**Tracked field robot for photographing soybean rows**

**Who and why**
- A crop-breeding start-up photographs trial plots by hand. It wants a small tracked robot that drives between the rows and photographs the plants from above.
- First robots go to growers this season, 25 a year after that. Field staff repair them with hand tools.

**Where it works**
- Rows are 760 mm apart. The robot drives midway between two rows.
- Running gear and body: at most 470 mm wide and 750 mm long. Only the camera's support may reach over the crop.
- At most 1,350 mm high, to stand upright in a van.
- At most 28 kg, for two people to lift.
- Dry weather, but wet clay underfoot. Air up to 40 °C.

**Pictures**
- Camera within 50 mm of the neighbouring row's line.
- Lens height set by hand, anywhere from 850 to 1,000 mm.
- View stays straight down when the ground tilts 15°.
- Each picture located to 50 mm; the satellite antenna needs open sky.

**Driving**
- 1 m/s on level soil; 5% slopes with full load.
- Turns on the spot on bare soil at the row's end.
- 40 minutes' driving on a charge, from a 24 V supply that suits our chargers.
- A stop switch on the robot cuts both drives and can't be knocked by stems.

**Loads**
- 5 kg of extra instruments on top of the body.
- A snag of 30 N at the highest point or at the camera does no damage.

**Must accept**
- Our computer board: 85 × 56 mm, M2.5 holes at 58 × 49 mm.
- Our satellite receiver: two stacked 65 × 56 mm boards with the same holes.

**Cost**
- Parts and shop work: €6,000 a robot.
- Tooling: €1,000 in all.

## Design

**1. What the field asks for**

I estimate 24 kg for the robot. With 5 kg of instruments it weighs 29 × 9.81 = 284 N. I assume a rolling resistance of 0.15 on soil.

- Climbing 5%: 43 + 14 = 57 N, or 29 N a track.
- Turning on the spot at ground friction 0.7, with 501 mm between axles and 350 mm between tracks: 0.7 × 284 × 0.501 / 4 = 25 N·m. That is 71 N a track, plus 21 N rolling: 92 N.
- Snag: 30 N at the highest point, about 1 m above the mast's foot.

So driving is light work and turning is a short overload.

**2. Putting the camera over the next row**

A gantry that straddles a row, with its running gear in the middle of the lanes on both sides, would be more than 760 mm wide, against 470 allowed. A camera above the body would stand 380 mm from the row's line, against 50 allowed. I choose a narrow base with a mast and a boom to the left. The lens stands 380 mm from the centre line, right over the row. With the lens 28 mm further out, 2° of tilt toward the boom would already miss at 1,000 mm height, with 28 + 35 = 63 mm.

The base is 420 mm wide, which leaves 170 mm to each row line.

**3. A welded tub, with batteries inside the track loops**

A bolted profile frame would still need panels against soil. A tub of 3 mm 5052 sheet is frame and enclosure in one, and laser and brake need no tooling. Five drain holes let water out.

Two standard 12 V, 8 Ah lead blocks in series give 24 V. Each lies in a pocket that reaches out between the belt's upper and lower runs. That puts 5 kg at about 82 mm above the ground and leaves the tub's middle free for wiring.

**4. Motors that don't fit end to end**

Each gearmotor is 170 mm long and the tub is 248 mm wide inside, so two can't share the drive axle's line. They lie one above the other, 57 mm apart, and each drives its wheel by a roller chain outside the wall.

- Speed: 285 rpm × 18/32 = 160 rpm. At the belt's plies, 76 mm from the axle, that is 1.28 m/s.
- Torque at the wheel: 1.7 × 32/18 × 0.97 = 2.9 N·m rated and 8.6 peak, or 38 and 113 N of pull.
- Climbing needs 29 N and turning 92 N. The driver allows the overload for 10 s, then holds the motor to its rated current.

Wall slots let each motor slide 6 mm to tension its chain.

**5. Driving the belt by friction**

Teeth that push on the belt's lugs would put the pull on two 3 mm screws in each plastic lug. Instead a 20 mm wide rubber tyre grips the smooth belt. With 160 N in each run, half a turn of wrap passes 178 N dry (friction 0.4) and 120 N in wet clay (0.25). Both exceed the motor's 113 N, but the frictions are assumed and the wet margin is thin, so tension matters and the grip in clay is to be tested.

The lugs only guide. They stand in two rows with 1 mm beside the wheel at the belt. Their ends slope by 12°, which leads the rim back in.

**6. Stub axles on thin walls**

Through axles would cross the tub, so I use four stubs. Belt tension gives 320 N on an axle and weight up to 142 N, together about 350 N at 48 mm from the wall: 16.8 N·m. I double it for ridges, to 34 N·m. Outside the wall, the axle's weakest section is its 12 mm bearing seat, which begins 20.5 mm from the belt's middle: 700 N × 20.5 mm / 170 mm³ = 84 MPa, or about 210 with the sharp shoulder's notch, against C45's yield of about 300.

The 3 mm wall is the weak piece. A 44 mm flange outside and a 44 mm washer or a 60 × 40 mm block inside spread the moment. I estimate 125 MPa in the sheet against a yield of 160, still to be tested.

Each wheel has two sealed 6001 bearings. The outer one takes about 59% of the load, 410 N on a ridge, against a static rating above 2 kN.

The idler axle slides 15 mm. A jack screw outside the wall pushes it, so the lid stays on while the track is tensioned.

**7. Mast, boom and height setting**

Mast and boom are the same 25 × 25 × 1.5 mm 6063 tube. Above the solid core in the mast's foot, the snag gives 30 N × 676 mm / 1,042 mm³ = 19 MPa. The core carries the bolts' squeeze and the moment below.

A 20 mm cross strap lifts the foot's braces 12 mm clear of the cleats. A slit clamp slides 400 mm between the top plate and a stop pin, so the lens stands at 752 to 1,152 mm.

The camera is bought with a three-axis gimbal built in: I estimate 45° each way in pitch, 40° in roll. The antenna stands at the very top, on a metal ground plane.

**8. Bought parts and wiring**

Bought: gearmotors, chains, small sprockets, bearings, endless punched belts, batteries, driver, electronics and gimbal camera.

- A guarded toggle releases a relay that cuts both drives. In its off position it connects the charging socket.
- Main fuse 15 A; control and charging 5 A each.
- A separate 12 V pack on the lid feeds the computer and receiver through a small 5 V converter, so motor surges don't reach them.
- The antenna's coax and the camera's USB cable hang in loops and join the mast below the clamp's travel.

**9. Making 25 a year**

- Hull, walls, pockets, rim, lid, guard, motor plates, top plate, braces: laser-cut, bent where needed. The tub is TIG welded in a jig that lines up the axle holes.
- Wheel discs: routed polyethylene plate, with chamfers and counterbores a router can reach.
- Hubs, axles, spacers: turned, so their features are round; flats, hexagons and teeth are milled after.
- Lugs, mast, boom, cross strap, blocks: sawn stock, drilled in jigs. Mast core and plug: milled from square bar.
- Tyres: cut from rubber plate, with one outline through the full thickness.
- Boom clamp and receiver box: nylon powder printing, because their shapes would otherwise need moulds or several pieces.

**10. Assembly and service**

1. Press nuts into the loose sheets, then weld the tub.
2. Fit switch, socket, strap and motor driver.
3. Fit axles, tensioners and motors.
4. Build each track round its wheels on the bench, slide it onto both axles, lock the collars and tension it.
5. Close the chains, load the batteries, lay the harness.
6. Build lid, electronics and mast as one unit and close the tub.
7. Add boom, top plate and antenna.

To reach batteries or fuses, the instrument deck comes off first. Then sixteen lid screws and two mast bolts come out, one plug is pulled, and lid and mast lift off together.

**11. Check against the brief**

The model that follows still lacks brakes, an instrument deck, chain covers, a camera guard and a second carry strap. All must be in it before release.

- Width: met, 420 mm of 470. Length: met, 680 mm of 750 over the carry strap and track. Height: met, 1,200 mm of 1,350.
- Mass: 24 kg estimated, without brakes and deck; to be weighed with them. All the missing parts together may add 4 kg. With its instruments on, the robot would already be 1 kg too heavy, at 29 kg, so they come off before it is lifted. The motor end still lacks a carry strap for the second person.
- Camera over the row: met on level ground, right over its line. Each degree of side tilt moves the lens by up to 20 mm, so uneven ground is to be tested. At 1,000 mm height the 50 mm allow 50 / 17.5 = 2.9° either way while the robot keeps exactly midway; up to what tilt does the buyer need the 50 mm? Lens height: met, 752 to 1,152 mm.
- View straight down at 15°: met by the gimbal's estimated range.
- Picture location: to be tested; each degree of heading error adds 6.6 mm at the lens, 380 mm from the antenna. Open sky for the antenna: met, nothing stands above it.
- Speed: met at rated torque, 1.28 m/s against 1. Slope: 29 N needed, 32 with 4 kg of brakes and deck, 38 N available; soil resistance to be tested.
- Turning on the spot: to be tested. With brakes and deck it needs 105 N of the motor's 113. At friction 1.0 it would need about 123 N even without them and stall: a lower gear or stronger motor, and more belt tension, must be worked out.
- 40 minutes: to be tested. Lead cells at this rate give perhaps 60% of 8 Ah; at 6 A that is 48 minutes. The brakes' current comes on top: 40 minutes allow 4.8 Ah × 60 / 40 = 7.2 A, which leaves 1.2 A for both.
- 24 V: met, two 12 V blocks in series. Do the buyer's chargers suit lead cells and the 5.5 × 2.5 mm socket? The lid's 12 V lithium pack needs its own. Stop switch: it cuts both drives. A guard open at the two ends toward which the lever swings would let stems knock it, so this one has walls across that swing too. They stand 3 mm higher than the lever and leave 22 mm on each side of it for a gloved finger; to be tested among stems.
- Standing on a slope: missed; with the drives cut, only friction stops the robot. At 15° the slope pulls 284 × sin 15° = 74 N against about 41 N of rolling resistance, so it can roll into someone. Each motor needs a spring-applied brake, held open by the stop switch's own circuit and not from behind the relay, where coasting motors keep the wires live; its torque, room and current are to be worked out. Room is the hard part: a motor with its shaft is already 200 mm long and must pass the rim's 208 mm opening.
- 5 kg on the lid: missed as it stands. The sheet is stiff enough, with about 0.7 mm of sag, but the electronics leave only small free patches and there are no fixing points. A deck with fixing holes must stand above them, carried by the tub's rim, in two parts that come off past the mast before the lid; its height, its weight and what it takes from the autopilot's GPS antenna and the radio's range are to be worked out.
- Snag: tube and core have ample strength, under 30 MPa against yields of 170 and 240. Fore and aft the mast's foot is only 25 mm wide: 30 N × 1,036 mm / 12.5 mm = 2.5 kN on two rim bolts, so the rim there is to be worked out. At the camera, 30 N × 17 mm / 2.1 mm³ = 240 MPa can bend the small gimbal's hollow shafts, so it needs a guard. Mast foot, printed clamp and guard are then to be tested.
- Computer and receiver boards: met, on their own hole patterns.
- 40 °C: to be tested. The 5 V converter runs hottest and must be measured inside its sleeve.
- Cost: not costed; robot and jigs are to be priced against €6,000 and €1,000. Stock tube, standard drives, a bought belt and no moulds serve both limits.
- Hand tools: met for belts, chains, motors and batteries, all held by screws or links; pressed bearings to be tried.
- Wet clay: the chains run open between wall and belt and need covers, which aren't in the model yet.
- Stones: open. A 10 mm stone carried round a wheel stretches the belt by some 6 mm, adds 600 N a run and loads the wall to about 270 MPa, past its yield. A sprung tensioner or stiffer wall must be worked out.

Weak spots I accept:
- Only 32 mm of clearance under the floor's screw heads.
- The lid has no gasket and its boards are open, so the robot stays out of rain.
- Changing a battery is slow.

design.py (build123d, millimetres) builds the pieces and their assembly, and ends with product, the parts list, where each made piece names the folder of its shop programs. Its other words: bodies: what moves as one, the first standing still; joins: how the copies of a body hold; joints: a tree, each at 0 in the pose drawn; holds_by: the pair that keeps a setting, or hand, or load; stops: copies that meet at the end of a range; couples: gears, screws, belts and cables; rolls: how it runs on the floor; order: each copy with the way it comes from, and how far; show: about six seconds of the product at work; along: threaded on before the wire is fixed; carries: the load of its use; yearly: how many are made in a year; spec: the ratings, loads, sizes and flows of such a product; drives: what moves each axis; tools: tool points with their payload; harnesses: wires and cables with their ends, holds and runs, cut to length. Part 1 of 3:

FILE: design.py
"""Tracked field rover that photographs soybean rows from a mast. +x is the motor end, +y the left side."""
import math

from build123d import *


RIGHT, LEFT = SIDES = (-1, 1)

# Sheet and holes
SHEET, SHEET_R = 3, 4  # the tub's sheet and its inner bend radius
THIN, THIN_R = 2, 2  # lid, guard and top plate
EDGE_BREAK = 0.3  # on the cut edges of tub, lid and boom that a hand meets
CLEAR = {2.5: 2.9, 3: 3.4, 4: 4.5, 5: 5.5, 6: 6.6, 8: 9, 12: 12.5}  # clearance holes
PITCH = {2.5: 0.45, 3: 0.5, 4: 0.7, 5: 0.8, 6: 1, 8: 1.25, 12: 1.75}  # ISO coarse threads
CLINCH = {4: (5.4, 7.9, 2), 5: (6.4, 8.7, 2), 6: (8.7, 11, 4)}  # clinch nuts: shank, body, height
WASHER = {4: (9, 4.3, 0.8), 5: (10, 5.3, 1), 8: (16, 8.4, 1.6), 12: (44, 13.5, 4)}  # ISO 7089, and ISO 7094 for M12: outside, bore, thickness
WASHER_T = {d: size[2] for d, size in WASHER.items()}
POST_D, POST_L = 4.2, 8  # clinch standoffs
INSERT = {2.5: (3.5, 6), 4: (5, 8)}  # heat-set inserts: outside, length

# Tracks
TRACK_Y, TRACK_W, BELT_T = 175, 70, 6
CLEATS, TURN_PITCHES, CORD_R = 31, 10, 76  # the belt bends about its fabric plies
CLEAT_H, CLEAT_FOOT, CLEAT_TOP, CLEAT_END = 6, 11, 7, 4
LUG_H, LUG_FOOT, LUG_TIP, LUG_W, LUG_ROW = 13, 20, 9, 17, 22  # the two rows keep the belt on the wheels
LUG_BEVEL, LUG_SCREW_SHIFT = 12, 1  # the end toward the wheel slopes, to lead the rim in between the rows; the screws keep clear of the slope
LUG_SCREW_GAP, LUG_SCREW_D, LUG_SCREW_L, LUG_SCREW_HEAD, LUG_PILOT, BELT_HOLE = 8, 3, 16, (6, 2), 2.4, 3.2
TRACK_PITCH = 2 * math.pi * CORD_R / TURN_PITCHES
RUN_PITCHES = (CLEATS - TURN_PITCHES) / 2

# Wheels: plastic discs on a metal hub; three shoulder screws tighten on its flange and drive the discs as dowels
WHEEL_R, WHEEL_T, SIDE_T = 74, 25, 8
SIDE_R = WHEEL_R - LUG_H - 1  # just inside the lugs' tips
SPOKES, SPOKE_W, WINDOW_IN, WINDOW_OUT, WINDOW_CORNER = 3, 22, 28, 52, 6
BOLT_R, BOLT_HOLE, BOLT_SINK_D, BOLT_SINK = 23, 6.1, 11, 3
SHOULDER_D, IDLER_BOLT_L, DRIVE_BOLT_L = 6, 30, 50  # ISO 7379, with M5 ends
SHOULDER_HEAD, SHOULDER_RELIEF, SHOULDER_NECK_D, SHOULDER_NECK, SHOULDER_THREAD = (10, 4.5), 2, 3.86, 2.4, 9.5
# A drive wheel grips the belt with a rubber tyre, as a lagged conveyor drum does. At 160 N a run, half a turn of wrap passes
# 178 N dry (friction 0.4) and 120 N in wet clay (0.25, DIN 22101); the motor pulls 38 N, and 113 N at its peak.
TYRE_W, TYRE_SEAT_R, TYRE_GROOVE = 20, 66, 3  # grooves across the tread let the water out
TYRE_KEYS, KEY_D, KEY_R = 12, 9, 64.5
CHEEK_R, CHEEK_T, INNER_T = 70, (WHEEL_T - TYRE_W) / 2, 18  # the drive disc and the inner disc each have a cheek beside the tyre
BEARING_BORE, BEARING_D, BEARING_W, BEARING_RING = 12, 28, 8, 17.1  # 6001-2RS
BEARING_SEAT = BEARING_D - 0.02  # N7: the outer rings turn under their load
HUB_D, HUB_PLAY, HUB_BORE, HUB_FLANGE_D, HUB_FLANGE_T = 35, 0.05, 24, 56, 10
PILOT, HUB_HOLE = 3, 22  # the hub stands out of the wheel disc and centres the side disc
WHEEL_IN, WHEEL_OUT = TRACK_Y - WHEEL_T / 2, TRACK_Y + WHEEL_T / 2
BOLT_HEAD_Y = WHEEL_OUT + SIDE_T - BOLT_SINK
AXLE_X, AXLE_Z = RUN_PITCHES * TRACK_PITCH / 2, WHEEL_R + BELT_T + CLEAT_H

# Tub
WALL_IN, FLOOR_Z, TOP_Z = 124, 34, 162
FLOOR_X, NOSE_X, BROW_X = 296, 314, 265
CHIN_Z, NOSE_Z, BROW_Z = 52, 108, 161
WALL_OUT = WALL_IN + SHEET
END_LINE = [(FLOOR_X, FLOOR_Z), (NOSE_X, CHIN_Z), (NOSE_X, NOSE_Z), (BROW_X, BROW_Z)]
HULL_LINE = [(-x, z) for x, z in reversed(END_LINE)] + END_LINE
SLOPE = math.atan2(BROW_Z - NOSE_Z, NOSE_X - BROW_X)
RIM_L, RIM_W = 2 * (BROW_X - SHEET * math.sin(SLOPE)), WALL_IN + WALL_OUT  # it leaves an open corner for the weld
HATCH_L, HATCH_W, HATCH_R = 492, 208, 5
DRAIN_D, DRAINS = 8, [(28, -40), *((i * 272, j * 100) for i in SIDES for j in SIDES)]
LID_L, LID_W = 526, 246
DECK_Z = TOP_Z + THIN
RIM_SCREW_X, RIM_SCREW_Y = (51, 154, 254), 113
LID_SCREWS = [(i * x, j * y) for x, y in [*((x, RIM_SCREW_Y) for x in RIM_SCREW_X), (RIM_SCREW_X[-1], 45)] for i in SIDES for j in SIDES]

# Switch end; on the sloping panel x runs up the slope and y to the left
PANEL = Plane((-(NOSE_X + BROW_X) / 2, 0, (NOSE_Z + BROW_Z) / 2), (math.cos(SLOPE), 0, math.sin(SLOPE)), (-math.sin(SLOPE), 0, math.cos(SLOPE)))
COVER, COVER_SCREWS = (60, 120), (50, 108)
COVER_WINDOW = (34, 92)
GROMMET_XY, GROMMET_HOLE, GROMMET_BORE, GROMMET_D, GROMMET_LIP = (8, 35), 12, 8, 16, 2.5  # where the servo leads leave the cover
GROMMET_SKIN, GROMMET_PIERCED = 0.8, 3.5
TOGGLE_Y, SOCKET_Y, PANEL_HOLE = -80, 80, 12.2
TOGGLE_PIVOT, TOGGLE_TILT, TOGGLE_DEPTH, TOGGLE_TABS = 7.8, 13, 20, (9.5, 5.25)
GUARD_L, GUARD_W, GUARD_H = 64, 32, 29  # leaves 22 for a gloved finger on each side of the lever
STRAP_W, STRAP_T, STRAP_Z, STRAP_TAIL, STRAP_FREE, STRAP_BOW, STRAP_RADII = 50, 1.5, 79, 18, 98, 45, (12, 170, 12)
STRAP_SQUEEZE = 0.3
ANCHOR_L, ANCHOR_W, ANCHOR_Y, ANCHOR_SCREWS = 50, 14, 115, 31

# Battery pockets
POCKET_X, POCKET_Z, POCKET_L, POCKET_H, POCKET_DEEP = -7, 85.5, 191, 71, 72  # inside
CORNER_GAP = 0.25
BATTERY_L, BATTERY_H, BATTERY_DEEP = 151, 65, 94  # the standard 12 V 8 Ah block, on its side
BATTERY_TAB_X, BATTERY_TAB_Z = 62, 22.5  # both tabs at one end, plus above minus
END_PAD, TOP_PAD = (POCKET_L - BATTERY_L) / 2, POCKET_H - BATTERY_H  # these fill the gaps without gripping the battery
BACK_PAD, BACK_GAP, BACK_PAD_FACE = 6, 5, (120, 25)  # drawn free; it presses the battery on its rod with about 30 N
BATTERY_Y = WALL_OUT + POCKET_DEEP - BACK_GAP - BATTERY_DEEP
BATTERY_Z = POCKET_Z - (POCKET_H - BATTERY_H) / 2
ROD_D, ROD_L = 6, 200
ROD_Y = BATTERY_Y - ROD_D / 2
TAB_X, TAB_H, TAB_REACH, TAB_LIP = 90, 22, 36, 3  # the rod's tabs, bent in from the window

# Axles and track tensioners
AXLE_THREAD, AXLE_BACK, AXLE_NECK, AXLE_END = 12, 20, 16, 210
AXLE_FLANGE_D, AXLE_FLANGE_T = 44, 4  # with the washer or block behind the wall, it spreads the track's moment over the sheet
AXLE_HEX, AXLE_HEX_L = 18, 9  # it lies in the open slot between wall and belt
AXLE_SHANK, AXLE_RELIEF_D, AXLE_RELIEF, AXLE_FLAT = 2.5, 9.6, 3, 5.5
AXLE_SEAT = BEARING_BORE - 0.01  # the standing inner rings slide on
SPACER_BORE, OUTER_SPACER_D, OUTER_SPACER_BORE, END_SPACER = 12.2, 27.8, 24, 6
INNER_SPACER_D = OUTER_SPACER_BORE - 0.4  # so it stays in line with the bearings until the axle comes
INNER_SPACER_EDGE = (INNER_SPACER_D - AXLE_NECK) / 2
COLLAR_D, COLLAR_W = 28, 11
BEARING_IN, BEARING_OUT = WHEEL_IN - BEARING_W, WHEEL_OUT + PILOT
MID_SPACER = BEARING_OUT - BEARING_IN - 2 * BEARING_W
COLLAR_Y = BEARING_OUT + END_SPACER + COLLAR_W / 2
BLOCK_W, BLOCK_H, BLOCK_T, BLOCK_DROP = 60, 40, 15, 5  # the idler's nut; it covers the wall's slots over the whole travel
GUIDE_D, GUIDE_L, GUIDE_DOWN, GUIDE_OUT = 5, 16, 18, 2.5  # a pin in a second slot keeps it from turning
GUIDE_BACK = 12  # that slot lies toward the nose, away from the side on which the flange presses
TENSION_OUT, TENSION_IN = 7, 8  # the idler's travel each way
JACK_W, JACK_H, JACK_T, JACK_SCREWS, JACK_SCREW_L = 15, 36, 25, 22, 90
JACK_X, JACK_OUT = -182, 18  # outside the wall; the screw pushes the axle's neck, and its head and nut lie between idler and pocket

# Gearmotors, one above the other
GEAR_D, GEAR_FLANGE, GEAR_RING, GEAR_ADAPTER, GEAR_SPIGOT_D, GEAR_SPIGOT = 52, 10, 52, 6, 46, 11
CAN_D, CAN_L = 54, 102
MOTOR_L = GEAR_FLANGE + GEAR_RING + GEAR_ADAPTER + CAN_L
MOTOR_SHAFT, MOTOR_SHAFT_L, MOTOR_FLAT, MOTOR_BOSS, MOTOR_PCD, MOTOR_TAPPED = 12, 27, 5, 32, 42, 12
MOTOR_TRAVEL, SHAFT_SLOT = 6, 16  # slots that tension the chain
MOTOR_Z = {RIGHT: 123, LEFT: 66}

# Final drive by chain 04C (ANSI 25)
CHAIN_PITCH, CHAIN_BUSH, CHAIN_PIN, CHAIN_PLATE, CHAIN_LINKS = 6.35, 3.3, 2.31, 6, 62
CHAIN_Y, MOTOR_TEETH, WHEEL_TEETH, TOOTH_W, TOOTH_TIP_W = 136.5, 18, 32, 2.8, 1.4
SEAT_R, TOOTH_HEAD = 1.75, 1.5
SPROCKET_FACE = WHEEL_IN - INNER_T - CHAIN_Y
SHOULDER_SEAT = BOLT_HEAD_Y - DRIVE_BOLT_L - CHAIN_Y  # the screws' shoulders enter the sprocket's flange
PINION_HUB, PINION_L, PINION_SCREW = 28, 12, 7

# Electrics in the tub
DRIVER_X, DRIVER, DRIVER_HOLES, DRIVER_UP = 252, (65, 80), (51, 72), 15
DRIVER_Z = FLOOR_Z + SHEET + DRIVER_UP
RELAY_X, RELAY_Z, RELAY_EAR = 208, 100, 22
FUSE_X, FUSE_Z, FUSE_EAR = (-126, -144, -162), 96, 29
WALL_SCREWS = [*((x, FUSE_Z - FUSE_EAR) for x in FUSE_X), (RELAY_X, RELAY_Z - RELAY_EAR)]
TIE_X, TIE_Z = (-205, -85, -5, 80, 165, 233), 143
FLOOR_TIES = [(50, -66), (158, -88), (60, 45), (-82, 66)]

# Mast
TUBE, TUBE_WALL, TUBE_R, MAST_L, BOOM_L = 25, 1.5, 1.5, 992, 372
TUBE_BORE = TUBE - 2 * TUBE_WALL
CROSS_T = 20  # lifts the braces 12 over the cleats
BRACE_T, BRACE_LEG, BRACE_PITCH = 4, 165, 51
BRACE_HOLES = [RIM_SCREW_Y - TUBE / 2 + k * BRACE_PITCH for k in (-1, 0, 1)]  # from the heel
MAST_Z, SIDE_BRACE_Z = DECK_Z + CROSS_T, 355
MAST_BOLT_Z = [z + h for z in (MAST_Z, SIDE_BRACE_Z) for h in BRACE_HOLES[::2]]
CORE_L, CORE_SCREW, CORE_TAPPED, CORE_DRILL, CORE_DRILLED = 340, 8, 20, 6.8, 24  # a solid core in the foot takes the mast's moment and the bolts' squeeze
CORE, CORE_EDGE = 21.2, 1.5  # enters the tightest bore of extruded tube, 21.45 with round corners
PLUG_L, PLUG_CAP, PLUG_PLAY, PLUG_SCREWS, PIN_D, PIN_DOWN = 14, 2, 0.6, 12, 3, 8
HEAD_Z = MAST_Z + MAST_L + PLUG_CAP
PLATE, PLATE_SHIFT, SKIRT_L, SKIRT_H = 180, 20, 135, 50
ANTENNA, ANTENNA_H, ANTENNA_PAD = 35, 17, 3
COAX_BOSS_D, COAX_Y, COAX_UP = 6, -21, 4  # the lead leaves the antenna's side and goes over the plate's edge; it joins the mast below the clamp's travel
CLAMP, CLAMP_H, CLAMP_HEEL, CLAMP_PLAY, CLAMP_SPIGOT = 44, 18, 40, 0.5, 50
CLAMP_SLIT, CLAMP_EARS, CLAMP_SCREW_X, CLAMP_NUT_SINK = 2.5, (20, 15), 29, 3
HEIGHT_TRAVEL = 400
STOP_D, STOP_L = 5, 35  # the clamp lands on a spring pin
STOP_Z = HEAD_Z - CLAMP_H - HEIGHT_TRAVEL - STOP_D / 2
BOOM_DOWN, BOOM_BOLTS = 14, (12, 38)
BOOM_Z = HEAD_Z - BOOM_DOWN

# Camera: a small black unit tied along the boom's tip, level with it; sizes run from the middle of its head
CAMERA_OFF, CAMERA_Y, CASE_L, CASE_H = 20, 380, 40, 16  # the lens stands over the row's line
CAMERA_TIES, CAMERA_TIE = (325, 346), (4.8, 1.2)
CAMERA_D, CAMERA_H, LENS_D, LENS_L = 14, 11, 10, 4
GIMBAL_MOTOR_H, GIMBAL_ARM_T, GIMBAL_ARM_W = 6, 2, 12  # the head has a three-axis gimbal built in, which keeps the view straight down
GIMBAL_CORE_D, GIMBAL_SHAFT_D, GIMBAL_WALL, GIMBAL_GAP = 11, 3, 1, 0.3
PITCH_Y, ROLL_X, YAW_Z = 22, 16, 9  # the motors' seats
LENS_Z = YAW_Z - GIMBAL_MOTOR_H - CAMERA_H - LENS_L
GIMBAL = Vector(TUBE / 2 + CAMERA_OFF, CAMERA_Y, BOOM_Z)

# On the lid
BOARD_T, STACK_GAP = 1.6, 12
BOARD_Z = TOP_Z + POST_L
COMPUTER_X, COMPUTER, COMPUTER_HOLES, HAT = -98, (85, 56), (58, 49), (65, 56)  # Raspberry Pi and its HAT
HAT_Z = BOARD_Z + BOARD_T + STACK_GAP
CONVERTER_XY, CONVERTER = (-43, -38), (32, 22)  # the power module, in line with the pack's lead
INLET_X, INLET_PITCH, INLET_HOLE = 13.1, 5.4, 1.4  # where the lead is soldered in
SLEEVE_T, SLEEVE_BELLY, SLEEVE_CROWN = 0.5, 1.3, 8.8
GPS_XY, GPS = (-225, -88), (45, 34, 14)
RADIO_XY, RADIO, BAND_W, BAND_T, BAND_FOOT = (72, 32), (56, 124, 12), 40, 1, 12
BOX_XY, RECEIVER_BOX, BOX_END = (196, 73), (94, 64, 34), (22, 16)
BOX_WALL, BOX_SCREWS, BOX_PEGS, PEG_D = 2.5, 82, 56, 3  # screwed from under the lid
RECEIVER_SHIFT, RECEIVER_UP = -10, RECEIVER_BOX[2] + 2  # its two boards have a HAT's outline and holes
PACK_XY, PACK = (211, -48), (44, 135, 27)

# Terminals and sockets, each in its unit's frame
POST_TAB, FUSE_TAB, RELAY_TAB, SOCKET_TAG = (10, 5), (23, 13), (8.5, 36), (3, 18.5)  # reach and height of the tips
TERMINAL_PITCH, SERVO_X, COAX_PORT, SIGNAL_PORT = 8, -27.5, (8, -13), (28, 10, 9)
USB_X, USB_Y, USB_Z = -54.5, (-19, -1), (3.8, 12.2)
HAT_PORT_Y, RECEIVER_PORT_X, PORT_Z, ANTENNA_JACK = 9, (-15, 0, 15), 3.4, (18, -8, 10)
CONTACTS, CONTACT_X = (6.6, 6.6, 0.5), HAT[0] / 2 - 3.5
RADIO_PORT, GIMBAL_PORT = (10, RADIO[1] / 2, 7), (-11, -PITCH_Y - CASE_L, -2)

ON = (Align.CENTER, Align.CENTER, Align.MIN)
UNDER = (Align.CENTER, Align.CENTER, Align.MAX)


def pitch_radius(teeth):
    return CHAIN_PITCH / 2 / math.sin(math.pi / teeth)


def chain_span():
    """Centre distance at which the chain closes, and the angle by which each run leans to the line of centres."""
    lean = 0
    for _ in range(8):
        span = (CHAIN_LINKS - WHEEL_TEETH * (0.5 + lean / math.pi) - MOTOR_TEETH * (0.5 - lean / math.pi)) * CHAIN_PITCH / 2 / math.cos(lean)
        lean = math.asin((pitch_radius(WHEEL_TEETH) - pitch_radius(MOTOR_TEETH)) / span)
    return span, lean


CHAIN_SPAN, CHAIN_LEAN = chain_span()
MOTOR_X = {side: AXLE_X - math.sqrt(CHAIN_SPAN**2 - (z - AXLE_Z) ** 2) for side, z in MOTOR_Z.items()}


def corners(size, centre=(0, 0)):
    return [(centre[0] + i * size[0] / 2, centre[1] + j * size[1] / 2) for i in SIDES for j in SIDES]


def around(radius, count, start=0):
    return [tuple(Vector(radius, 0).rotate(Axis.Z, start + 360 * k / count))[:2] for k in range(count)]


WHEEL_BOLTS = around(BOLT_R, SPOKES, 90)
MOTOR_SCREWS = around(MOTOR_PCD / 2, 4, 45)
LID_POSTS = corners(COMPUTER_HOLES, (COMPUTER_X, 0))
BOX_HOLES = [(BOX_XY[0] + i * BOX_SCREWS / 2, BOX_XY[1]) for i in SIDES]
ANCHOR_HOLES = corners((2 * ANCHOR_Y, ANCHOR_SCREWS), (0, STRAP_Z))
LUG_PILOTS = [LUG_SCREW_SHIFT + j * LUG_SCREW_GAP / 2 for j in SIDES]
LUG_SCREW_ROWS = [i * (LUG_ROW + z) for i in SIDES for z in LUG_PILOTS]


def station(k):
    """The place k pitches along the belt's inner face from the top of the idler; its y points outward."""
    if k >= CLEATS / 2:
        return Rot(0, 0, 180) * station(k - CLEATS / 2)
    return Pos(-AXLE_X + min(k, RUN_PITCHES) * TRACK_PITCH, 0) * Rot(0, 0, -max(k - RUN_PITCHES, 0) * 360 / TURN_PITCHES) * Pos(0, WHEEL_R)


LUG_STATIONS = [station(k) for k in range(CLEATS)]
CLEAT_STATIONS = [station(k + 0.5) for k in range(CLEATS)]
FACING_Y = Rot(-90, 0, 0)  # turns z to +y
FACING_X = Rot(0, 90, 0)  # turns z to +x
FLIPPED = Rot(0, 180, 0)


def folded(line, thickness, radius):
    """Section of a bent sheet that lies to the left of a line of corners; radius is inside the bends."""
    points = [Vector(*p) for p in line]
    ways = [(b - a).normalized() for a, b in zip(points, points[1:])]
    lefts = [Vector(-w.Y, w.X) for w in ways]
    backs = [p + (a + b) * (thickness / (1 + a.dot(b))) for p, a, b in zip(points, lefts[:1] + lefts, lefts + lefts[-1:])]
    radii = radius if isinstance(radius, tuple) else [radius] * len(ways)
    with BuildSketch(mode=Mode.PRIVATE) as section:
        Polygon(*points, *reversed(backs), align=None)
        for front, back, a, b, r in zip(points[1:], backs[1:], ways, ways[1:], radii):
            outside, inside = (front, back) if a.cross(b).Z > 0 else (back, front)
            fillet(section.vertices().sort_by_distance(inside)[0], r)
            fillet(section.vertices().sort_by_distance(outside)[0], r + thickness)
    return section.sketch


# ---------------------------------------------------------------- tub


def make_hull(finished=True):
    """Floor and both faceted ends, of one sheet."""
    with BuildPart() as hull:
        extrude(Plane.XZ * folded(HULL_LINE, SHEET, SHEET_R), WALL_IN, both=True)
        with BuildSketch(PANEL):
            RectangleRounded(*COVER_WINDOW, 4)
            with Locations((0, TOGGLE_Y), (0, SOCKET_Y)):
                Circle(PANEL_HOLE / 2)
        extrude(amount=-SHEET, mode=Mode.SUBTRACT)
        with BuildSketch(Plane.XY.offset(FLOOR_Z)):
            with Locations(corners(DRIVER_HOLES, (DRIVER_X, 0))):
                Circle(CLEAR[3] / 2)
            with Locations(DRAINS):
                Circle(DRAIN_D / 2)
        extrude(amount=SHEET, mode=Mode.SUBTRACT)
        if finished:
            brows = hull.faces().group_by(Axis.Z)[-1].edges().sort_by(Axis.Z)[2:]  # the two edges at the root of the rim's weld stay sharp
            chamfer([*brows, *hull.faces().sort_by(Axis.Z)[0].inner_wires().edges()], EDGE_BREAK)
            with Locations(PANEL), Locations(corners(COVER_SCREWS)):
                Hole(3 / 2, SHEET)  # M3
            with Locations(Plane.YZ.offset(-NOSE_X)), Locations(ANCHOR_HOLES):
                Hole(CLEAR[4] / 2, SHEET)
    return hull.part


def side_wall(side, brushed, nuts=()):
    """Its inner face lies on y = 0."""
    with BuildPart() as wall:
        with BuildSketch(Plane.XZ) as flat:
            Polygon(*HULL_LINE, align=None)
            fillet(flat.vertices().filter_by_position(Axis.Y, FLOOR_Z, NOSE_Z), SHEET_R + SHEET)
            with Locations((0, TOP_Z)):
                Rectangle(2 * NOSE_X, 2 * SHEET, mode=Mode.SUBTRACT)  # the rim lies here
            with Locations((POCKET_X, POCKET_Z)):
                Rectangle(POCKET_L, POCKET_H, mode=Mode.SUBTRACT)
            with Locations((AXLE_X, AXLE_Z)):
                Circle(CLEAR[AXLE_THREAD] / 2, mode=Mode.SUBTRACT)
            for back, down, d in ((0, 0, AXLE_THREAD), (GUIDE_BACK, GUIDE_DOWN, GUIDE_D)):
                with Locations((-AXLE_X - back + (TENSION_IN - TENSION_OUT) / 2, AXLE_Z - down)):
                    SlotCenterToCenter(TENSION_IN + TENSION_OUT, CLEAR[d], mode=Mode.SUBTRACT)
            with Locations((JACK_X, AXLE_Z)), GridLocations(0, JACK_SCREWS, 1, 2):
                Circle(CLINCH[5][0] / 2, mode=Mode.SUBTRACT)
            with Locations((MOTOR_X[side], MOTOR_Z[side])):
                SlotCenterToCenter(MOTOR_TRAVEL, SHAFT_SLOT, mode=Mode.SUBTRACT)
                with Locations(MOTOR_SCREWS):
                    SlotCenterToCenter(MOTOR_TRAVEL, CLEAR[5], mode=Mode.SUBTRACT)
            for at in nuts:
                with Locations(at):
                    Circle(CLINCH[4][0] / 2, mode=Mode.SUBTRACT)
        extrude(amount=SHEET, dir=(0, side, 0))
        for end in SIDES:
            line = [(POCKET_X + end * POCKET_L / 2, 0), (POCKET_X + end * TAB_X, 0), (POCKET_X + end * TAB_X, -side * TAB_REACH)]
            extrude(Pos(0, 0, BATTERY_Z) * folded(line[:: -side * end], SHEET, SHEET_R), TAB_H / 2, both=True)
        with BuildSketch(Plane.YZ.offset(POCKET_X)), Locations((side * (ROD_Y - WALL_IN), BATTERY_Z + TAB_H / 2)):
            SlotCenterToCenter(TAB_H, CLEAR[ROD_D], rotation=90)  # the rod drops in behind a lip, between the terminals; a pair of nuts locks it to each tab
            with Locations((-side * TAB_H / 2, TAB_LIP)):
                Rectangle(TAB_H, TAB_H)
        extrude(amount=TAB_X, both=True, mode=Mode.SUBTRACT)
        if brushed:
            chamfer(wall.faces().sort_by(Axis((0, 0, 0), (0, side, 0)))[-1].outer_wire().edges(), EDGE_BREAK)
    return wall.part


def make_left_wall(brushed=True):
    return side_wall(LEFT, brushed, WALL_SCREWS)


def make_right_wall(brushed=True):
    return side_wall(RIGHT, brushed)


def make_pocket():
    """A folded tray with welded corners; its mouth lies on z = 0."""
    deep = POCKET_DEEP + SHEET
    with BuildPart() as pocket:
        for plane, across, along in ((Plane.XZ, POCKET_L, POCKET_H), (Plane.YZ, POCKET_H, POCKET_L)):
            half = across / 2 + SHEET
            extrude(plane * folded([(half, 0), (half, deep), (-half, deep), (-half, 0)], SHEET, SHEET_R), along / 2 - SHEET_R, both=True)
            with BuildSketch(plane), GridLocations(across + SHEET, 0, 2, 1):
                Rectangle(SHEET, POCKET_DEEP - SHEET_R, align=(Align.CENTER, Align.MIN))
            extrude(amount=along / 2 - CORNER_GAP, both=True)
    return pocket.part


def make_rim():
    with BuildPart() as rim:
        with BuildSketch():
            RectangleRounded(RIM_L, RIM_W, 2)
            RectangleRounded(HATCH_L, HATCH_W, HATCH_R, mode=Mode.SUBTRACT)
            with Locations(LID_SCREWS):
                Circle(CLINCH[4][0] / 2, mode=Mode.SUBTRACT)
            with GridLocations(0, 2 * RIM_SCREW_Y, 1, 2):
                Circle(CLINCH[6][0] / 2, mode=Mode.SUBTRACT)  # for the mast's foot
        extrude(amount=SHEET)
    return rim.part


def make_lid():
    with BuildPart() as lid:
        with BuildSketch():
            RectangleRounded(LID_L, LID_W, 3)
            with Locations(LID_SCREWS):
                Circle(CLEAR[4] / 2, mode=Mode.SUBTRACT)
            with GridLocations(0, 2 * RIM_SCREW_Y, 1, 2):
                Circle(CLEAR[6] / 2, mode=Mode.SUBTRACT)
            Circle(CLEAR[CORE_SCREW] / 2, mode=Mode.SUBTRACT)
            with Locations(LID_POSTS):
                Circle(POST_D / 2, mode=Mode.SUBTRACT)
            with Locations(BOX_HOLES):
                Circle(CLEAR[4] / 2, mode=Mode.SUBTRACT)
            with Locations(BOX_XY), GridLocations(0, BOX_PEGS, 1, 2):
                Circle(CLEAR[PEG_D] / 2, mode=Mode.SUBTRACT)
        extrude(amount=THIN)
    return lid.part


def make_cover_plate():
    with BuildPart() as cover:
        with BuildSketch():
            RectangleRounded(*COVER, 4)
            with Locations(corners(COVER_SCREWS)):
                Circle(CLEAR[3] / 2, mode=Mode.SUBTRACT)
            with Locations(GROMMET_XY):
                Circle(GROMMET_HOLE / 2, mode=Mode.SUBTRACT)
        extrude(amount=SHEET)
    return cover.part


def make_switch_guard():
    """A folded tray with open corners, which drain it; its end walls stand across the lever's swing."""
    with BuildPart() as guard:
        for plane, across, along in ((Plane.XZ, GUARD_L, GUARD_W), (Plane.YZ, GUARD_W, GUARD_L)):
            half = across / 2
            extrude(plane * folded([(-half, GUARD_H), (-half, 0), (half, 0), (half, GUARD_H)], THIN, THIN_R), along / 2 - THIN - THIN_R - CORNER_GAP, both=True)
        Hole(PANEL_HOLE / 2)
    return guard.part


def make_carry_strap():
    """Each end passes under one anchor plate, turns back round its edge and is clamped on it by a second."""
    edge = ANCHOR_Y + ANCHOR_W / 2
    line = [(0, -edge), (0, -STRAP_FREE), (-STRAP_BOW, 0), (0, STRAP_FREE), (0, edge)]
    with BuildPart() as strap:
        with BuildSketch():
            with Locations((-STRAP_T - SHEET / 2, edge)):
                Circle(SHEET / 2 + STRAP_T)
                Circle(SHEET / 2, mode=Mode.SUBTRACT)
                Rectangle(ANCHOR_W, ANCHOR_W, align=(Align.CENTER, Align.MAX), mode=Mode.SUBTRACT)
            with Locations((-STRAP_T - SHEET, edge)):
                Rectangle(STRAP_T, STRAP_TAIL, align=Align.MAX)
            mirror(about=Plane.XZ)
            add(folded(line, STRAP_T, STRAP_RADII))
        extrude(amount=STRAP_W / 2, both=True)
        with Locations(Plane.YZ), Locations(corners((2 * ANCHOR_Y, ANCHOR_SCREWS))):
            Hole(CLEAR[4] / 2)
    return strap.part


def make_strap_anchor():
    with BuildPart() as anchor:
        with BuildSketch():
            RectangleRounded(ANCHOR_L, ANCHOR_W, 4)
            with GridLocations(ANCHOR_SCREWS, 0, 2, 1):
                Circle(CLEAR[4] / 2, mode=Mode.SUBTRACT)
        extrude(amount=SHEET)
    return anchor.part


def make_motor_plate():
    """Takes the motor's pilot and covers the wall's slots"""
    with BuildPart() as plate:
        with BuildSketch():
            Circle(CAN_D / 2 + 1)
            Circle(MOTOR_BOSS / 2 + 0.15, mode=Mode.SUBTRACT)
            with Locations(MOTOR_SCREWS):
                Circle(CLEAR[5] / 2, mode=Mode.SUBTRACT)
        extrude(amount=SHEET)
    return plate.part


def pad(length, width, thickness):
    with BuildPart() as foam:
        Box(length, width, thickness, align=ON)
    return foam.part


def make_end_pad():
    return pad(POCKET_DEEP, POCKET_H, END_PAD)


def make_top_pad():
    return pad(POCKET_L - 2 * END_PAD, POCKET_DEEP, TOP_PAD)


def make_back_pad():
    return pad(*BACK_PAD_FACE, BACK_PAD)


# ---------------------------------------------------------------- running gear


def make_axle():
    """Stub axle; its flange bears on the wall at z = 0 and its thread draws a nut or the block against the wall's inside."""
    shoulder, end, back, relief = BEARING_IN - WALL_OUT, AXLE_END - WALL_OUT, -AXLE_BACK, -AXLE_SHANK - AXLE_RELIEF
    steps = [(AXLE_THREAD, back, relief), (AXLE_RELIEF_D, relief, -AXLE_SHANK), (AXLE_THREAD, -AXLE_SHANK, 0), (AXLE_FLANGE_D, 0, AXLE_FLANGE_T),
             (AXLE_NECK, AXLE_FLANGE_T, shoulder), (AXLE_SEAT, shoulder, end)]
    with BuildPart() as axle:
        with BuildSketch(Plane.XZ):
            Polygon((0, back), *[(d / 2, z) for d, *span in steps for z in span], (0, end), align=None)
        revolve(axis=Axis.Z)
        rings = axle.edges().filter_by(GeomType.CIRCLE).sort_by(Axis.Z)
        chamfer([rings[0], rings[-1]], 1)
        with BuildSketch(Plane.XY.offset(AXLE_FLANGE_T)):
            RegularPolygon(AXLE_HEX / 2, 6, major_radius=False)
        extrude(amount=AXLE_HEX_L)
        with Locations((0, AXLE_FLAT + BEARING_BORE / 2, COLLAR_Y - WALL_OUT)):
            Box(BEARING_BORE, BEARING_BORE, 8, mode=Mode.SUBTRACT)  # seat of the collar's screw
    return axle.part


def make_axle_block():
    with BuildPart() as block:
        with Locations((0, -BLOCK_DROP)):
            Box(BLOCK_W, BLOCK_H, BLOCK_T)
        Hole(AXLE_THREAD / 2)
        with Locations((GUIDE_BACK, -GUIDE_DOWN)):
            Hole(GUIDE_D / 2)
    return block.part


def make_jack_lug():
    """It stands on the wall with z = 0."""
    with BuildPart() as lug:
        Box(JACK_W, JACK_H, JACK_T, align=ON)
        with GridLocations(0, JACK_SCREWS, 1, 2):
            Hole(CLEAR[5] / 2)
        with Locations(Pos(0, 0, JACK_OUT) * FACING_X):
            Hole(6 / 2)  # M6
    return lug.part


def sleeve(outside, bore, length, edge=0.3):
    with BuildPart() as ring:
        Cylinder(outside / 2, length, align=ON)
        chamfer(ring.edges().filter_by(GeomType.CIRCLE), edge)
        Hole(bore / 2)
    return ring.part


def make_inner_spacer():
    """Its ends narrow, to touch the inner rings only."""
    return sleeve(INNER_SPACER_D, SPACER_BORE, MID_SPACER, INNER_SPACER_EDGE)


def make_outer_spacer():
    return sleeve(OUTER_SPACER_D, OUTER_SPACER_BORE, MID_SPACER)


def make_end_spacer():
    return sleeve(AXLE_NECK, SPACER_BORE, END_SPACER)


def wheel_openings():
    """The windows between the spokes and the bolt holes, alike in every disc."""
    with BuildSketch(mode=Mode.PRIVATE) as openings:
        Circle(WINDOW_OUT)
        Circle(WINDOW_IN, mode=Mode.SUBTRACT)
        with PolarLocations(WINDOW_OUT, SPOKES):
            Rectangle(2 * WINDOW_OUT, SPOKE_W, mode=Mode.SUBTRACT)
        fillet(openings.vertices(), WINDOW_CORNER)
        with PolarLocations(BOLT_R, SPOKES):
            Circle(BOLT_HOLE / 2)
    return Rot(0, 0, 90) * openings.sketch


def make_wheel_disc():
    with BuildPart() as disc:
        Cylinder(WHEEL_R, WHEEL_T, align=ON)
        Hole(HUB_D / 2)
        chamfer(disc.edges().filter_by(GeomType.CIRCLE), 0.5)
        extrude(wheel_openings(), WHEEL_T, mode=Mode.SUBTRACT)
    return disc.part


def make_side_disc():
    """It lies on the wheel disc with z = 0 and covers the outer bearing."""
    with BuildPart() as disc:
        Cylinder(SIDE_R, SIDE_T, align=ON)
        Cylinder(HUB_D / 2, PILOT, align=ON, mode=Mode.SUBTRACT)
        chamfer(disc.faces().sort_by(Axis.Z)[0].inner_wires()[0].edges(), 0.5)
        Hole(HUB_HOLE / 2)
        extrude(wheel_openings(), SIDE_T, mode=Mode.SUBTRACT)
        with Locations((0, 0, SIDE_T)), Locations(WHEEL_BOLTS):
            Cylinder(BOLT_SINK_D / 2, BOLT_SINK, align=UNDER, mode=Mode.SUBTRACT)
    return disc.part


def tyre_seat():
    with BuildSketch(mode=Mode.PRIVATE) as seat:
        Circle(TYRE_SEAT_R)
        with PolarLocations(KEY_R, TYRE_KEYS):
            Circle(KEY_D / 2, mode=Mode.SUBTRACT)
        fillet(seat.vertices(), 1)
    return seat.sketch


def cheeked_disc(outline, thickness):
    """A disc of that outline with a cheek on its outer side."""
    with BuildPart() as disc:
        with Locations((0, 0, thickness)):
            Cylinder(CHEEK_R, CHEEK_T, align=ON)
        extrude(outline, thickness)
        Hole(HUB_D / 2)
        chamfer(disc.faces().sort_by(Axis.Z)[0].inner_wires()[0].edges(), 0.5)
        extrude(wheel_openings(), thickness + CHEEK_T, mode=Mode.SUBTRACT)
    return disc.part


def make_drive_disc():
    return cheeked_disc(tyre_seat(), TYRE_W)


def make_inner_disc():
    with BuildSketch() as outline:
        Circle(SIDE_R)
    return cheeked_disc(outline.sketch, INNER_T)


def make_drive_tyre():
    with BuildPart() as tyre:
        with BuildSketch():
            Circle(WHEEL_R)
            add(tyre_seat(), mode=Mode.SUBTRACT)
            with PolarLocations(WHEEL_R, TYRE_KEYS):
                Circle(TYRE_GROOVE / 2, mode=Mode.SUBTRACT)
        extrude(amount=TYRE_W)
    return tyre.part


def sprocket_gaps(teeth):
    """The gaps between a sprocket's teeth; the first lies on +x."""
    seat, flank = Vector(pitch_radius(teeth), 0), Vector(1, 0).rotate(Axis.Z, 25)
    foot = seat + flank.rotate(Axis.Z, 90) * SEAT_R
    tip = foot + flank * 3
    with BuildSketch(mode=Mode.PRIVATE) as gap:
        with BuildLine():
            ThreePointArc(foot, seat - (SEAT_R, 0), (foot.X, -foot.Y))
            Polyline((foot.X, -foot.Y), (tip.X, -tip.Y), tip, foot)
        make_face()
    with BuildSketch(mode=Mode.PRIVATE) as gaps, PolarLocations(0, teeth):
        add(gap.sketch)
    return gaps.sketch


def tooth_section(teeth):
    """Radius and height round the toothed rim, which narrows to its tips."""
    root, tip = pitch_radius(teeth) - TOOTH_HEAD, pitch_radius(teeth) + TOOTH_HEAD
    return [(root, -TOOTH_W / 2), (tip, -TOOTH_TIP_W / 2), (tip, TOOTH_TIP_W / 2), (root, TOOTH_W / 2)]


def hub_section(zero, back, face):
    """Radius and height round a hub, from its flange's face over the barrel and the bearing seat to its back; z = 0 lies at y = zero."""
    barrel, top, floor = (HUB_D - HUB_PLAY) / 2, BEARING_OUT - zero, BEARING_IN - zero
    return [(HUB_FLANGE_D / 2, face), (barrel, face), (barrel, top), (BEARING_SEAT / 2, top), (BEARING_SEAT / 2, floor), (HUB_BORE / 2, floor), (HUB_BORE / 2, back)]


def make_idler_hub():
    """The wheel disc lies on z = 0"""
    with BuildPart() as hub:
        with BuildSketch(Plane.XZ) as section:
            Polygon((HUB_FLANGE_D / 2, -HUB_FLANGE_T), *hub_section(WHEEL_IN, -HUB_FLANGE_T, 0), align=None)
            chamfer(section.vertices().group_by(Axis.Y)[-1], 0.5)
        revolve(axis=Axis.Z)
        with Locations(WHEEL_BOLTS):
            Hole(5 / 2)  # M5
    return hub.part


def make_wheel_sprocket():
    """Sprocket and hub of a drive wheel in one piece"""
    with BuildPart() as sprocket:
        with BuildSketch(Plane.XZ) as section:
            Polygon(*tooth_section(WHEEL_TEETH), (HUB_FLANGE_D / 2, TOOTH_W / 2), *hub_section(CHAIN_Y, -TOOTH_W / 2, SPROCKET_FACE), align=None)
            chamfer(section.vertices().group_by(Axis.Y)[-1], 0.5)
        revolve(axis=Axis.Z)
        extrude(sprocket_gaps(WHEEL_TEETH), TOOTH_W / 2, both=True, mode=Mode.SUBTRACT)
        with Locations((0, 0, SHOULDER_SEAT)), Locations(WHEEL_BOLTS):
            Hole(5 / 2)  # M5
            Cylinder(SHOULDER_D / 2, SPROCKET_FACE - SHOULDER_SEAT, align=ON, mode=Mode.SUBTRACT)
    return sprocket.part


def make_track_belt():
    """Cleated belting, which comes spliced endless and punched; 1400 N stretch its three plies by 1%."""
    with BuildPart() as cleat:
        with BuildSketch():
            flank = [(CLEAT_FOOT / 2, BELT_T - 0.5), (CLEAT_TOP / 2, BELT_T + CLEAT_H)]
            Polygon(*flank, *[(-x, y) for x, y in reversed(flank)], align=None)
        extrude(amount=TRACK_W / 2, both=True)
        fillet(cleat.edges().filter_by(Axis.X).group_by(Axis.Y)[-1], CLEAT_END)
    with BuildPart() as belt:
        with BuildSketch():
            SlotCenterToCenter(2 * AXLE_X, 2 * (WHEEL_R + BELT_T))
            SlotCenterToCenter(2 * AXLE_X, 2 * WHEEL_R, mode=Mode.SUBTRACT)
        extrude(amount=TRACK_W / 2, both=True)
        with Locations(CLEAT_STATIONS):
            add(cleat.part)
        with Locations(LUG_STATIONS), Locations([Pos(0, BELT_T, z) * FACING_Y for z in LUG_SCREW_ROWS]):
            Hole(BELT_HOLE / 2, BELT_T + 1)
    return belt.part


def make_lug():
    """Its foot lies on the belt at y = 0, and the wheel runs on its -z side."""
    flank = [(LUG_TIP / 2, -LUG_H), (LUG_FOOT / 2, 0)]
    with BuildPart() as lug:
        with BuildSketch():
            Polygon(*flank, *[(-x, y) for x, y in reversed(flank)], align=None)
        extrude(amount=LUG_W / 2, both=True)
        split(bisect_by=Plane.XY.offset(-LUG_W / 2).rotated((-LUG_BEVEL, 0, 0)))
        with Locations([Pos(0, 0, z) * FACING_Y for z in LUG_PILOTS]):
            Hole(LUG_PILOT / 2)
    return lug.part


# ---------------------------------------------------------------- mast and lid fittings


def make_cross_strap():
    with BuildPart() as strap:
        Box(TUBE, LID_W, CROSS_T)
        with GridLocations(0, 2 * RIM_SCREW_Y, 1, 2):
            Hole(CLEAR[6] / 2)
        with GridLocations(0, 2 * (RIM_SCREW_Y - BRACE_PITCH), 1, 2):
            Hole(6 / 2)  # M6
        Hole(CLEAR[CORE_SCREW] / 2)
    return strap.part


def make_corner_brace():
    """Its heel lies on the x axis, its legs run along +y and +z."""
    with BuildPart() as brace:
        extrude(Plane.YZ * folded([(0, BRACE_LEG), (0, 0), (BRACE_LEG, 0)], BRACE_T, BRACE_T), TUBE / 2, both=True)
        fillet(brace.edges().filter_by(Axis.Z).group_by(Axis.Y)[-1] + brace.edges().filter_by(Axis.Y).group_by(Axis.Z)[-1], 3)
        with Locations([Pos(0, h, 0) for h in BRACE_HOLES] + [Pos(0, 0, h) * FACING_Y for h in BRACE_HOLES]):
            Hole(CLEAR[6] / 2)
    return brace.part


def tube_section():
    with BuildSketch(mode=Mode.PRIVATE) as section:
        RectangleRounded(TUBE, TUBE, TUBE_R)
        Rectangle(TUBE_BORE, TUBE_BORE, mode=Mode.SUBTRACT)
    return section.sketch


def make_mast():
    with BuildPart() as mast:
        extrude(tube_section(), MAST_L)
        with Locations([Pos(0, 0, z - MAST_Z) * FACING_Y for z in MAST_BOLT_Z]):
            Hole(CLEAR[6] / 2)
        with Locations(Pos(0, 0, STOP_Z - MAST_Z) * FACING_X):
            Hole(STOP_D / 2)
        with Locations(Pos(0, 0, MAST_L - PIN_DOWN) * FACING_Y):
            Hole(PIN_D / 2)
    return mast.part


def make_mast_core():
    with BuildPart() as core:
        Box(CORE, CORE, CORE_L, align=ON)
        chamfer(core.edges().group_by(Axis.Z)[-1], CORE_EDGE)
        with BuildSketch() as section:
            Rectangle(CORE, CORE)
            chamfer(section.vertices(), CORE_EDGE)
        extrude(amount=CORE_L, mode=Mode.INTERSECT)
        with Locations([Pos(0, 0, z - MAST_Z) * FACING_Y for z in MAST_BOLT_Z]):
            Hole(CLEAR[6] / 2)
        with Locations(FLIPPED):
            Hole(CORE_SCREW / 2, CORE_TAPPED)
            Hole(CORE_DRILL / 2, CORE_DRILLED)
    return core.part


def make_boom():
    with BuildPart() as boom:
        extrude(Plane.XZ * tube_section(), -BOOM_L)
        chamfer(boom.faces().filter_by(Plane.XZ).edges(), EDGE_BREAK)
        with Locations([Pos(0, y, 0) * FACING_X for y in BOOM_BOLTS]):
            Hole(CLEAR[4] / 2)
    return boom.part


def make_mast_plug():
    """With the boom run down and the spring pin driven out, it lifts off with top plate and antenna"""
    with BuildPart() as plug:
        with BuildSketch():
            RectangleRounded(TUBE_BORE - PLUG_PLAY, TUBE_BORE - PLUG_PLAY, TUBE_R)
        extrude(amount=-PLUG_L)
        chamfer(plug.edges().group_by(Axis.Z)[0], 0.5)
        with BuildSketch():
            RectangleRounded(TUBE - PLUG_PLAY, TUBE - PLUG_PLAY, TUBE_R)
        extrude(amount=PLUG_CAP)
        with GridLocations(PLUG_SCREWS, 0, 2, 1):
            Hole(4 / 2)  # M4
        with Locations(Pos(0, 0, -PIN_DOWN) * FACING_Y):
            Hole(PIN_D / 2)
    return plug.part


def make_top_plate():
    """Ground plane of the RTK antenna, with a skirt at each end."""
    half, back = PLATE / 2, PLATE_SHIFT + PLATE / 2
    with BuildPart() as plate:
        extrude(Plane.XZ.offset(-back) * folded([(half, THIN - SKIRT_H), (half, THIN), (-half, THIN), (-half, THIN - SKIRT_H)], THIN, THIN_R), SKIRT_L)
        with Locations((0, PLATE_SHIFT)):
            Box(PLATE - 2 * (THIN_R + 1.5 * THIN), PLATE, THIN, align=ON)
        fillet(plate.edges().filter_by(Axis.Z).group_by(Axis.Y)[0] + plate.edges().filter_by(Axis.X).group_by(Axis.Z)[0], 3)
        with GridLocations(PLUG_SCREWS, 0, 2, 1):
            Hole(CLEAR[4] / 2)
    return plate.part


def make_antenna_pad():
    """Adhesive foam that clears the plate's screws"""
    with BuildPart() as foam:
        with BuildSketch():
            RectangleRounded(ANTENNA, ANTENNA, 10)
            SlotCenterToCenter(PLUG_SCREWS, 9, mode=Mode.SUBTRACT)
        extrude(amount=ANTENNA_PAD)
    return foam.part

def make_boom_clamp():
    """Slit collar that slides on the mast, with a spigot for the boom and a heel that bears its weight; its top lies on z = 0."""
    (ears_w, ears_l), bore = CLAMP_EARS, TUBE + CLAMP_PLAY
    with BuildPart() as clamp:
        with BuildSketch():
            RectangleRounded(CLAMP, CLAMP, 8)
            with Locations((CLAMP / 2, 0)):
                RectangleRounded(2 * ears_l, ears_w, 2)
            Rectangle(bore, bore, mode=Mode.SUBTRACT)
        extrude(amount=-CLAMP_H)
        chamfer([e for f in clamp.faces().filter_by(Plane.XY) for e in f.inner_wires()[0].edges()], 1)
        with BuildSketch(Plane.YZ):
            Polygon((bore / 2, -2), (bore / 2, 1 - CLAMP_HEEL), (bore / 2 + 1, -CLAMP_HEEL), (CLAMP / 2, -CLAMP_HEEL), (CLAMP / 2, -2), align=None)
        extrude(amount=TUBE_BORE / 2, both=True)
        with Locations((CLAMP, 0)):
            Box(2 * CLAMP, CLAMP_SLIT, CLAMP_H, align=UNDER, mode=Mode.SUBTRACT)
        with BuildSketch(Plane.XZ.offset(-CLAMP / 2)), Locations((0, -BOOM_DOWN)):
            RectangleRounded(TUBE_BORE - CLAMP_PLAY, TUBE_BORE - CLAMP_PLAY, 2)
        extrude(amount=-CLAMP_SPIGOT)
        chamfer(clamp.faces().sort_by(Axis.Y)[-1].edges(), 1)
        with Locations([Pos(0, CLAMP / 2 + y, -BOOM_DOWN) * FACING_X for y in BOOM_BOLTS] + [Pos(CLAMP_SCREW_X, 0, -CLAMP_H / 2) * FACING_Y]):
            Hole(CLEAR[4] / 2)
        with BuildSketch(Plane.XZ.offset(-ears_w / 2)), Locations((CLAMP_SCREW_X, -CLAMP_H / 2)):
            RegularPolygon((HEXAGON[4] + CLAMP_PLAY) / 2, 6, major_radius=False)  # keeps the nut from turning
        extrude(amount=CLAMP_NUT_SINK, mode=Mode.SUBTRACT)
    return clamp.part


def make_receiver_box():
    """Open below; the board stack stands on its top, beside a raised end that guards it."""
    length, width, height = RECEIVER_BOX
    posts = corners(COMPUTER_HOLES, (RECEIVER_SHIFT, 0))
    with BuildPart() as box:
        for wall, mode in ((0, Mode.ADD), (BOX_WALL, Mode.SUBTRACT)):
            for span, top in ((length, height), (BOX_END[0], height + BOX_END[1])):
                with BuildSketch(), Locations(((length - span) / 2, 0)):
                    RectangleRounded(span - 2 * wall, width - 2 * wall, 4 - wall)
                extrude(amount=top - wall, mode=mode)
        with Locations((0, 0, RECEIVER_UP)), Locations(posts):
            Cylinder(3.5, 10, align=UNDER)
            Hole(INSERT[2.5][0] / 2, INSERT[2.5][1] + 1.5)
        for side, top in zip(SIDES, (height, height + BOX_END[1])):
            with Locations((side * BOX_SCREWS / 2, 0)):
                Cylinder(5, top - BOX_WALL, align=ON)
                Cylinder(INSERT[4][0] / 2, INSERT[4][1] + 1.5, align=ON, mode=Mode.SUBTRACT)
        with GridLocations(0, BOX_PEGS, 1, 2):
            Cylinder(PEG_D, height - BOX_WALL, align=ON)
            Cylinder(PEG_D / 2, THIN - 0.2, align=UNDER)
        chamfer(box.edges().group_by(Axis.Z)[0], 0.5)
    return box.part


def make_radio_band():
    """Hook-and-loop band over the radio."""
    half, high = RADIO[0] / 2, RADIO[2]
    line = [(-half - BAND_FOOT, 0), (-half, 0), (-half, high), (half, high), (half, 0), (half + BAND_FOOT, 0)]
    with BuildPart() as band:
        extrude(Plane.XZ * folded(line, BAND_T, 2), BAND_W / 2, both=True)
    return band.part


def bare_board(size, holes, hole_d, shift=0):
    with BuildPart() as board:
        with BuildSketch():
            with Locations((shift, 0)):
                RectangleRounded(*size, 3)
            with Locations(corners(holes)):
                Circle(hole_d / 2, mode=Mode.SUBTRACT)
        extrude(amount=BOARD_T)
    return board.part


def make_converter_board():
    with BuildPart() as board:
        with BuildSketch():
            RectangleRounded(*CONVERTER, 1.5)
            with Locations((INLET_X, 0)), GridLocations(0, INLET_PITCH, 1, 2):
                Circle(INLET_HOLE / 2, mode=Mode.SUBTRACT)
        extrude(amount=BOARD_T)
    return board.part


# ---------------------------------------------------------------- standard parts

HEXAGON = {3: 5.5, 4: 7, 5: 8, 6: 10, 12: 18}  # across flats


def screw(d, length, head_d, head_h, crown, key=0):
    """Round-headed screw with a hexagon socket, or with a cross recess if it takes no key."""
    with BuildPart() as part:
        Cylinder(head_d / 2, head_h, align=ON)
        fillet(part.edges().sort_by(Axis.Z)[-1], crown)
        Cylinder(d / 2, length, align=UNDER)
        chamfer(part.edges().sort_by(Axis.Z)[0], d / 10)
        with BuildSketch(Plane.XY.offset(head_h)):
            if key:
                RegularPolygon(key / 2, 6, major_radius=False)
            else:
                Rectangle(d, d / 4)
                Rectangle(d / 4, d)
        extrude(amount=-0.55 * head_h, mode=Mode.SUBTRACT)
    return part.part


def make_cap_screw(d, length):
    return screw(d, length, 1.5 * d + 1, d, d / 10, {3: 2.5, 4: 3, 5: 4, 8: 6}[d])


def make_button_screw(d, length):
    head_d, key = {3: (5.7, 2), 4: (7.6, 2.5), 6: (10.5, 4)}[d]
    return screw(d, length, head_d, 0.55 * d, 0.47 * d, key)


def make_pan_screw(d, length):
    head_d, head_h = {2.5: (5, 2.1), 2.9: (5.5, 2.4), 3: (5.6, 2.4), 4: (8, 3.1)}[d]
    return screw(d, length, head_d, head_h, head_h / 2)


def make_hex_bolt(d, length):
    with BuildPart() as bolt:
        with BuildSketch():
            RegularPolygon(HEXAGON[d] / 2, 6, major_radius=False)
        extrude(amount=d / 2 + 1)
        Cylinder(d / 2, length, align=UNDER)
        chamfer(bolt.edges().sort_by(Axis.Z)[0], d / 10)
    return bolt.part


def make_set_screw(d, length):
    with BuildPart() as part:
        Cylinder(d / 2, length, align=UNDER)
        chamfer(part.edges().sort_by(Axis.Z)[0], 0.6)
        with BuildSketch():
            RegularPolygon(d / 4, 6, major_radius=False)
        extrude(amount=-d / 2, mode=Mode.SUBTRACT)
    return part.part


def make_lug_screw():
    (head_d, head_h), shank = LUG_SCREW_HEAD, LUG_SCREW_D / 2
    with BuildPart() as part:
        with BuildSketch(Plane.XZ):
            Polygon((0, -LUG_SCREW_L), (shank, -LUG_SCREW_L), (shank, 0), (head_d / 2, 0), (head_d / 2, head_h), (0, head_h), align=None)
        revolve(axis=Axis.Z)
        with BuildSketch(Plane.XY.offset(head_h)):
            Rectangle(LUG_SCREW_D, LUG_SCREW_D / 4)
            Rectangle(LUG_SCREW_D / 4, LUG_SCREW_D)
        extrude(amount=-head_h / 2, mode=Mode.SUBTRACT)
    return part.part


def make_shoulder_screw(length):
    """Its shoulder seats on z = 0."""
    head_d, head_h = SHOULDER_HEAD
    with BuildPart() as part:
        Cylinder(SHOULDER_D / 2, length - SHOULDER_RELIEF, align=ON)
        chamfer(part.edges().sort_by(Axis.Z)[0], 0.03 * SHOULDER_D)
        with Locations((0, 0, length)):
            Cylinder(0.47 * SHOULDER_D, SHOULDER_RELIEF, align=UNDER)
            Cylinder(head_d / 2, head_h, align=ON)
        chamfer(part.edges().sort_by(Axis.Z)[-1], 0.04 * head_d)
        Cylinder(SHOULDER_NECK_D / 2, SHOULDER_NECK, align=UNDER)
        with Locations((0, 0, -SHOULDER_NECK)):
            Cylinder(5 / 2, SHOULDER_THREAD - SHOULDER_NECK, align=UNDER)  # M5
        chamfer(part.edges().sort_by(Axis.Z)[0], 0.6 * PITCH[5])
        with BuildSketch(Plane.XY.offset(length + head_h)):
            RegularPolygon(3 / 2, 6, major_radius=False)
        extrude(amount=-2.4, mode=Mode.SUBTRACT)
    return part.part


def make_nut(d, nylon=0):
    height = {4: 3.2, 6: 5.2, 12: 10.8}[d]
    with BuildPart() as nut:
        with BuildSketch():
            RegularPolygon(HEXAGON[d] / 2, 6, major_radius=False)
        extrude(amount=height)
        Cylinder(0.46 * HEXAGON[d], height + nylon, align=ON)
        Hole(d / 2)
    return nut.part


def make_lock_nut(d):
    return make_nut(d, 1.8)


def make_clinch_nut(d):
    shank, body, height = CLINCH[d]
    with BuildPart() as nut:
        Cylinder(body / 2, height, align=ON)
        Cylinder(shank / 2, 0.9, align=UNDER)
        Hole(d / 2)
    return nut.part


def make_ring(outside, bore, length):
    with BuildPart() as ring:
        Cylinder(outside / 2, length, align=ON)
        Hole(bore / 2)
    return ring.part


def make_washer(d):
    return make_ring(*WASHER[d])


def make_stack_post():
    with BuildPart() as post:
        with BuildSketch():
            RegularPolygon(2.5, 6, major_radius=False)
        extrude(amount=STACK_GAP)
        Cylinder(1.25, 6, align=UNDER)
        with Locations((0, 0, STACK_GAP)):
            Hole(1.25, 6)
    return post.part


def make_driver_standoff():
    with BuildPart() as post:
        with BuildSketch():
            RegularPolygon(HEXAGON[3] / 2, 6, major_radius=False)
        extrude(amount=DRIVER_UP)
        Hole(3 / 2)
    return post.part


def make_battery_rod():
    with BuildPart() as rod:
        Cylinder(ROD_D / 2, ROD_L, align=UNDER)
        chamfer(rod.edges().filter_by(GeomType.CIRCLE), 0.6)
    return rod.part


def make_collar():
    with BuildPart() as collar:
        Cylinder(COLLAR_D / 2, COLLAR_W)
        Hole(BEARING_BORE / 2 + 0.03)
        chamfer(collar.edges().filter_by(GeomType.CIRCLE), 0.8)
        with Locations(FACING_Y):
            Cylinder(2.5, COLLAR_D, align=ON, mode=Mode.SUBTRACT)
    return collar.part


def make_grommet():
    """Its skin is pierced and closes round the leads."""
    with BuildPart() as grommet:
        with Locations((0, 0, GROMMET_LIP / 2), (0, 0, -SHEET - GROMMET_LIP / 2)):
            Cylinder(GROMMET_D / 2, GROMMET_LIP)
        fillet(grommet.edges().filter_by(GeomType.CIRCLE), 1)
        Cylinder(GROMMET_HOLE / 2, SHEET, align=UNDER)
        with Locations((0, 0, GROMMET_LIP - GROMMET_SKIN)):
            Cylinder(GROMMET_BORE / 2, SHEET + 2 * GROMMET_LIP, align=UNDER, mode=Mode.SUBTRACT)
        Hole(GROMMET_PIERCED / 2)
    return grommet.part


def make_tie_mount():
    with BuildPart() as mount:
        Box(19, 19, 1.5, align=ON)
        Box(11, 6, 5, align=ON)
        with Locations((0, 0, 1.5)):
            Box(6, 6, 2, align=ON, mode=Mode.SUBTRACT)
    return mount.part


def make_gimbal_tie():
    """Drawn tight round the boom and the camera's case; the boom's axis is its y axis."""
    half, (width, thickness) = TUBE / 2, CAMERA_TIE
    lean = math.atan2(half, CAMERA_OFF) - math.asin(CASE_H / 2 / math.hypot(half, CAMERA_OFF))
    with BuildSketch() as bundle:
        Polygon((-half, -half), (half, -half), (GIMBAL.X + CASE_H / 2 / math.sin(lean), 0), (half, half), (-half, half), align=None)
        fillet(bundle.vertices().sort_by(Axis.X)[-1], CASE_H / 2)
    with BuildPart() as tie:
        with BuildSketch(Plane.XZ):
            offset(bundle.sketch, amount=thickness)
            with Locations((half, half + 2)):
                Rectangle(7, 6)  # its head
            add(bundle.sketch, mode=Mode.SUBTRACT)
        extrude(amount=width / 2, both=True)
    return tie.part


def make_insert(d):
    with BuildPart() as insert:
        Cylinder(INSERT[d][0] / 2, INSERT[d][1], align=UNDER)
        Hole(d / 2)
    return insert.part


def make_converter_sleeve():
    """As shrunk over the board's edges, its coil and the solder joints below."""
    half = CONVERTER[1] / 2
    side = [(half - 1.5, -SLEEVE_BELLY), (half, 0), (half, BOARD_T), (half - 3, SLEEVE_CROWN - 1.5), (half / 2, SLEEVE_CROWN)]
    with BuildPart() as tube:
        with BuildSketch(Plane.YZ):
            bore = Polygon(*side, *[(-y, z) for y, z in reversed(side)], align=None)
            offset(amount=SLEEVE_T)
            add(bore, mode=Mode.SUBTRACT)
        extrude(amount=CONVERTER[0] / 2, both=True)
    return tube.part


# ---------------------------------------------------------------- bought drive units


def gear_screws(z):
    """Where the four screws that tie the ring gear to a flange lie."""
    return [Rot(0, 0, 90 * k + 20) * Pos(GEAR_D / 2 - 0.3, 0, z) * FACING_X for k in range(4)]


FRONT_SCREWS, REAR_SCREWS = gear_screws(-GEAR_FLANGE - 6), gear_screws(6 - GEAR_FLANGE - GEAR_RING)
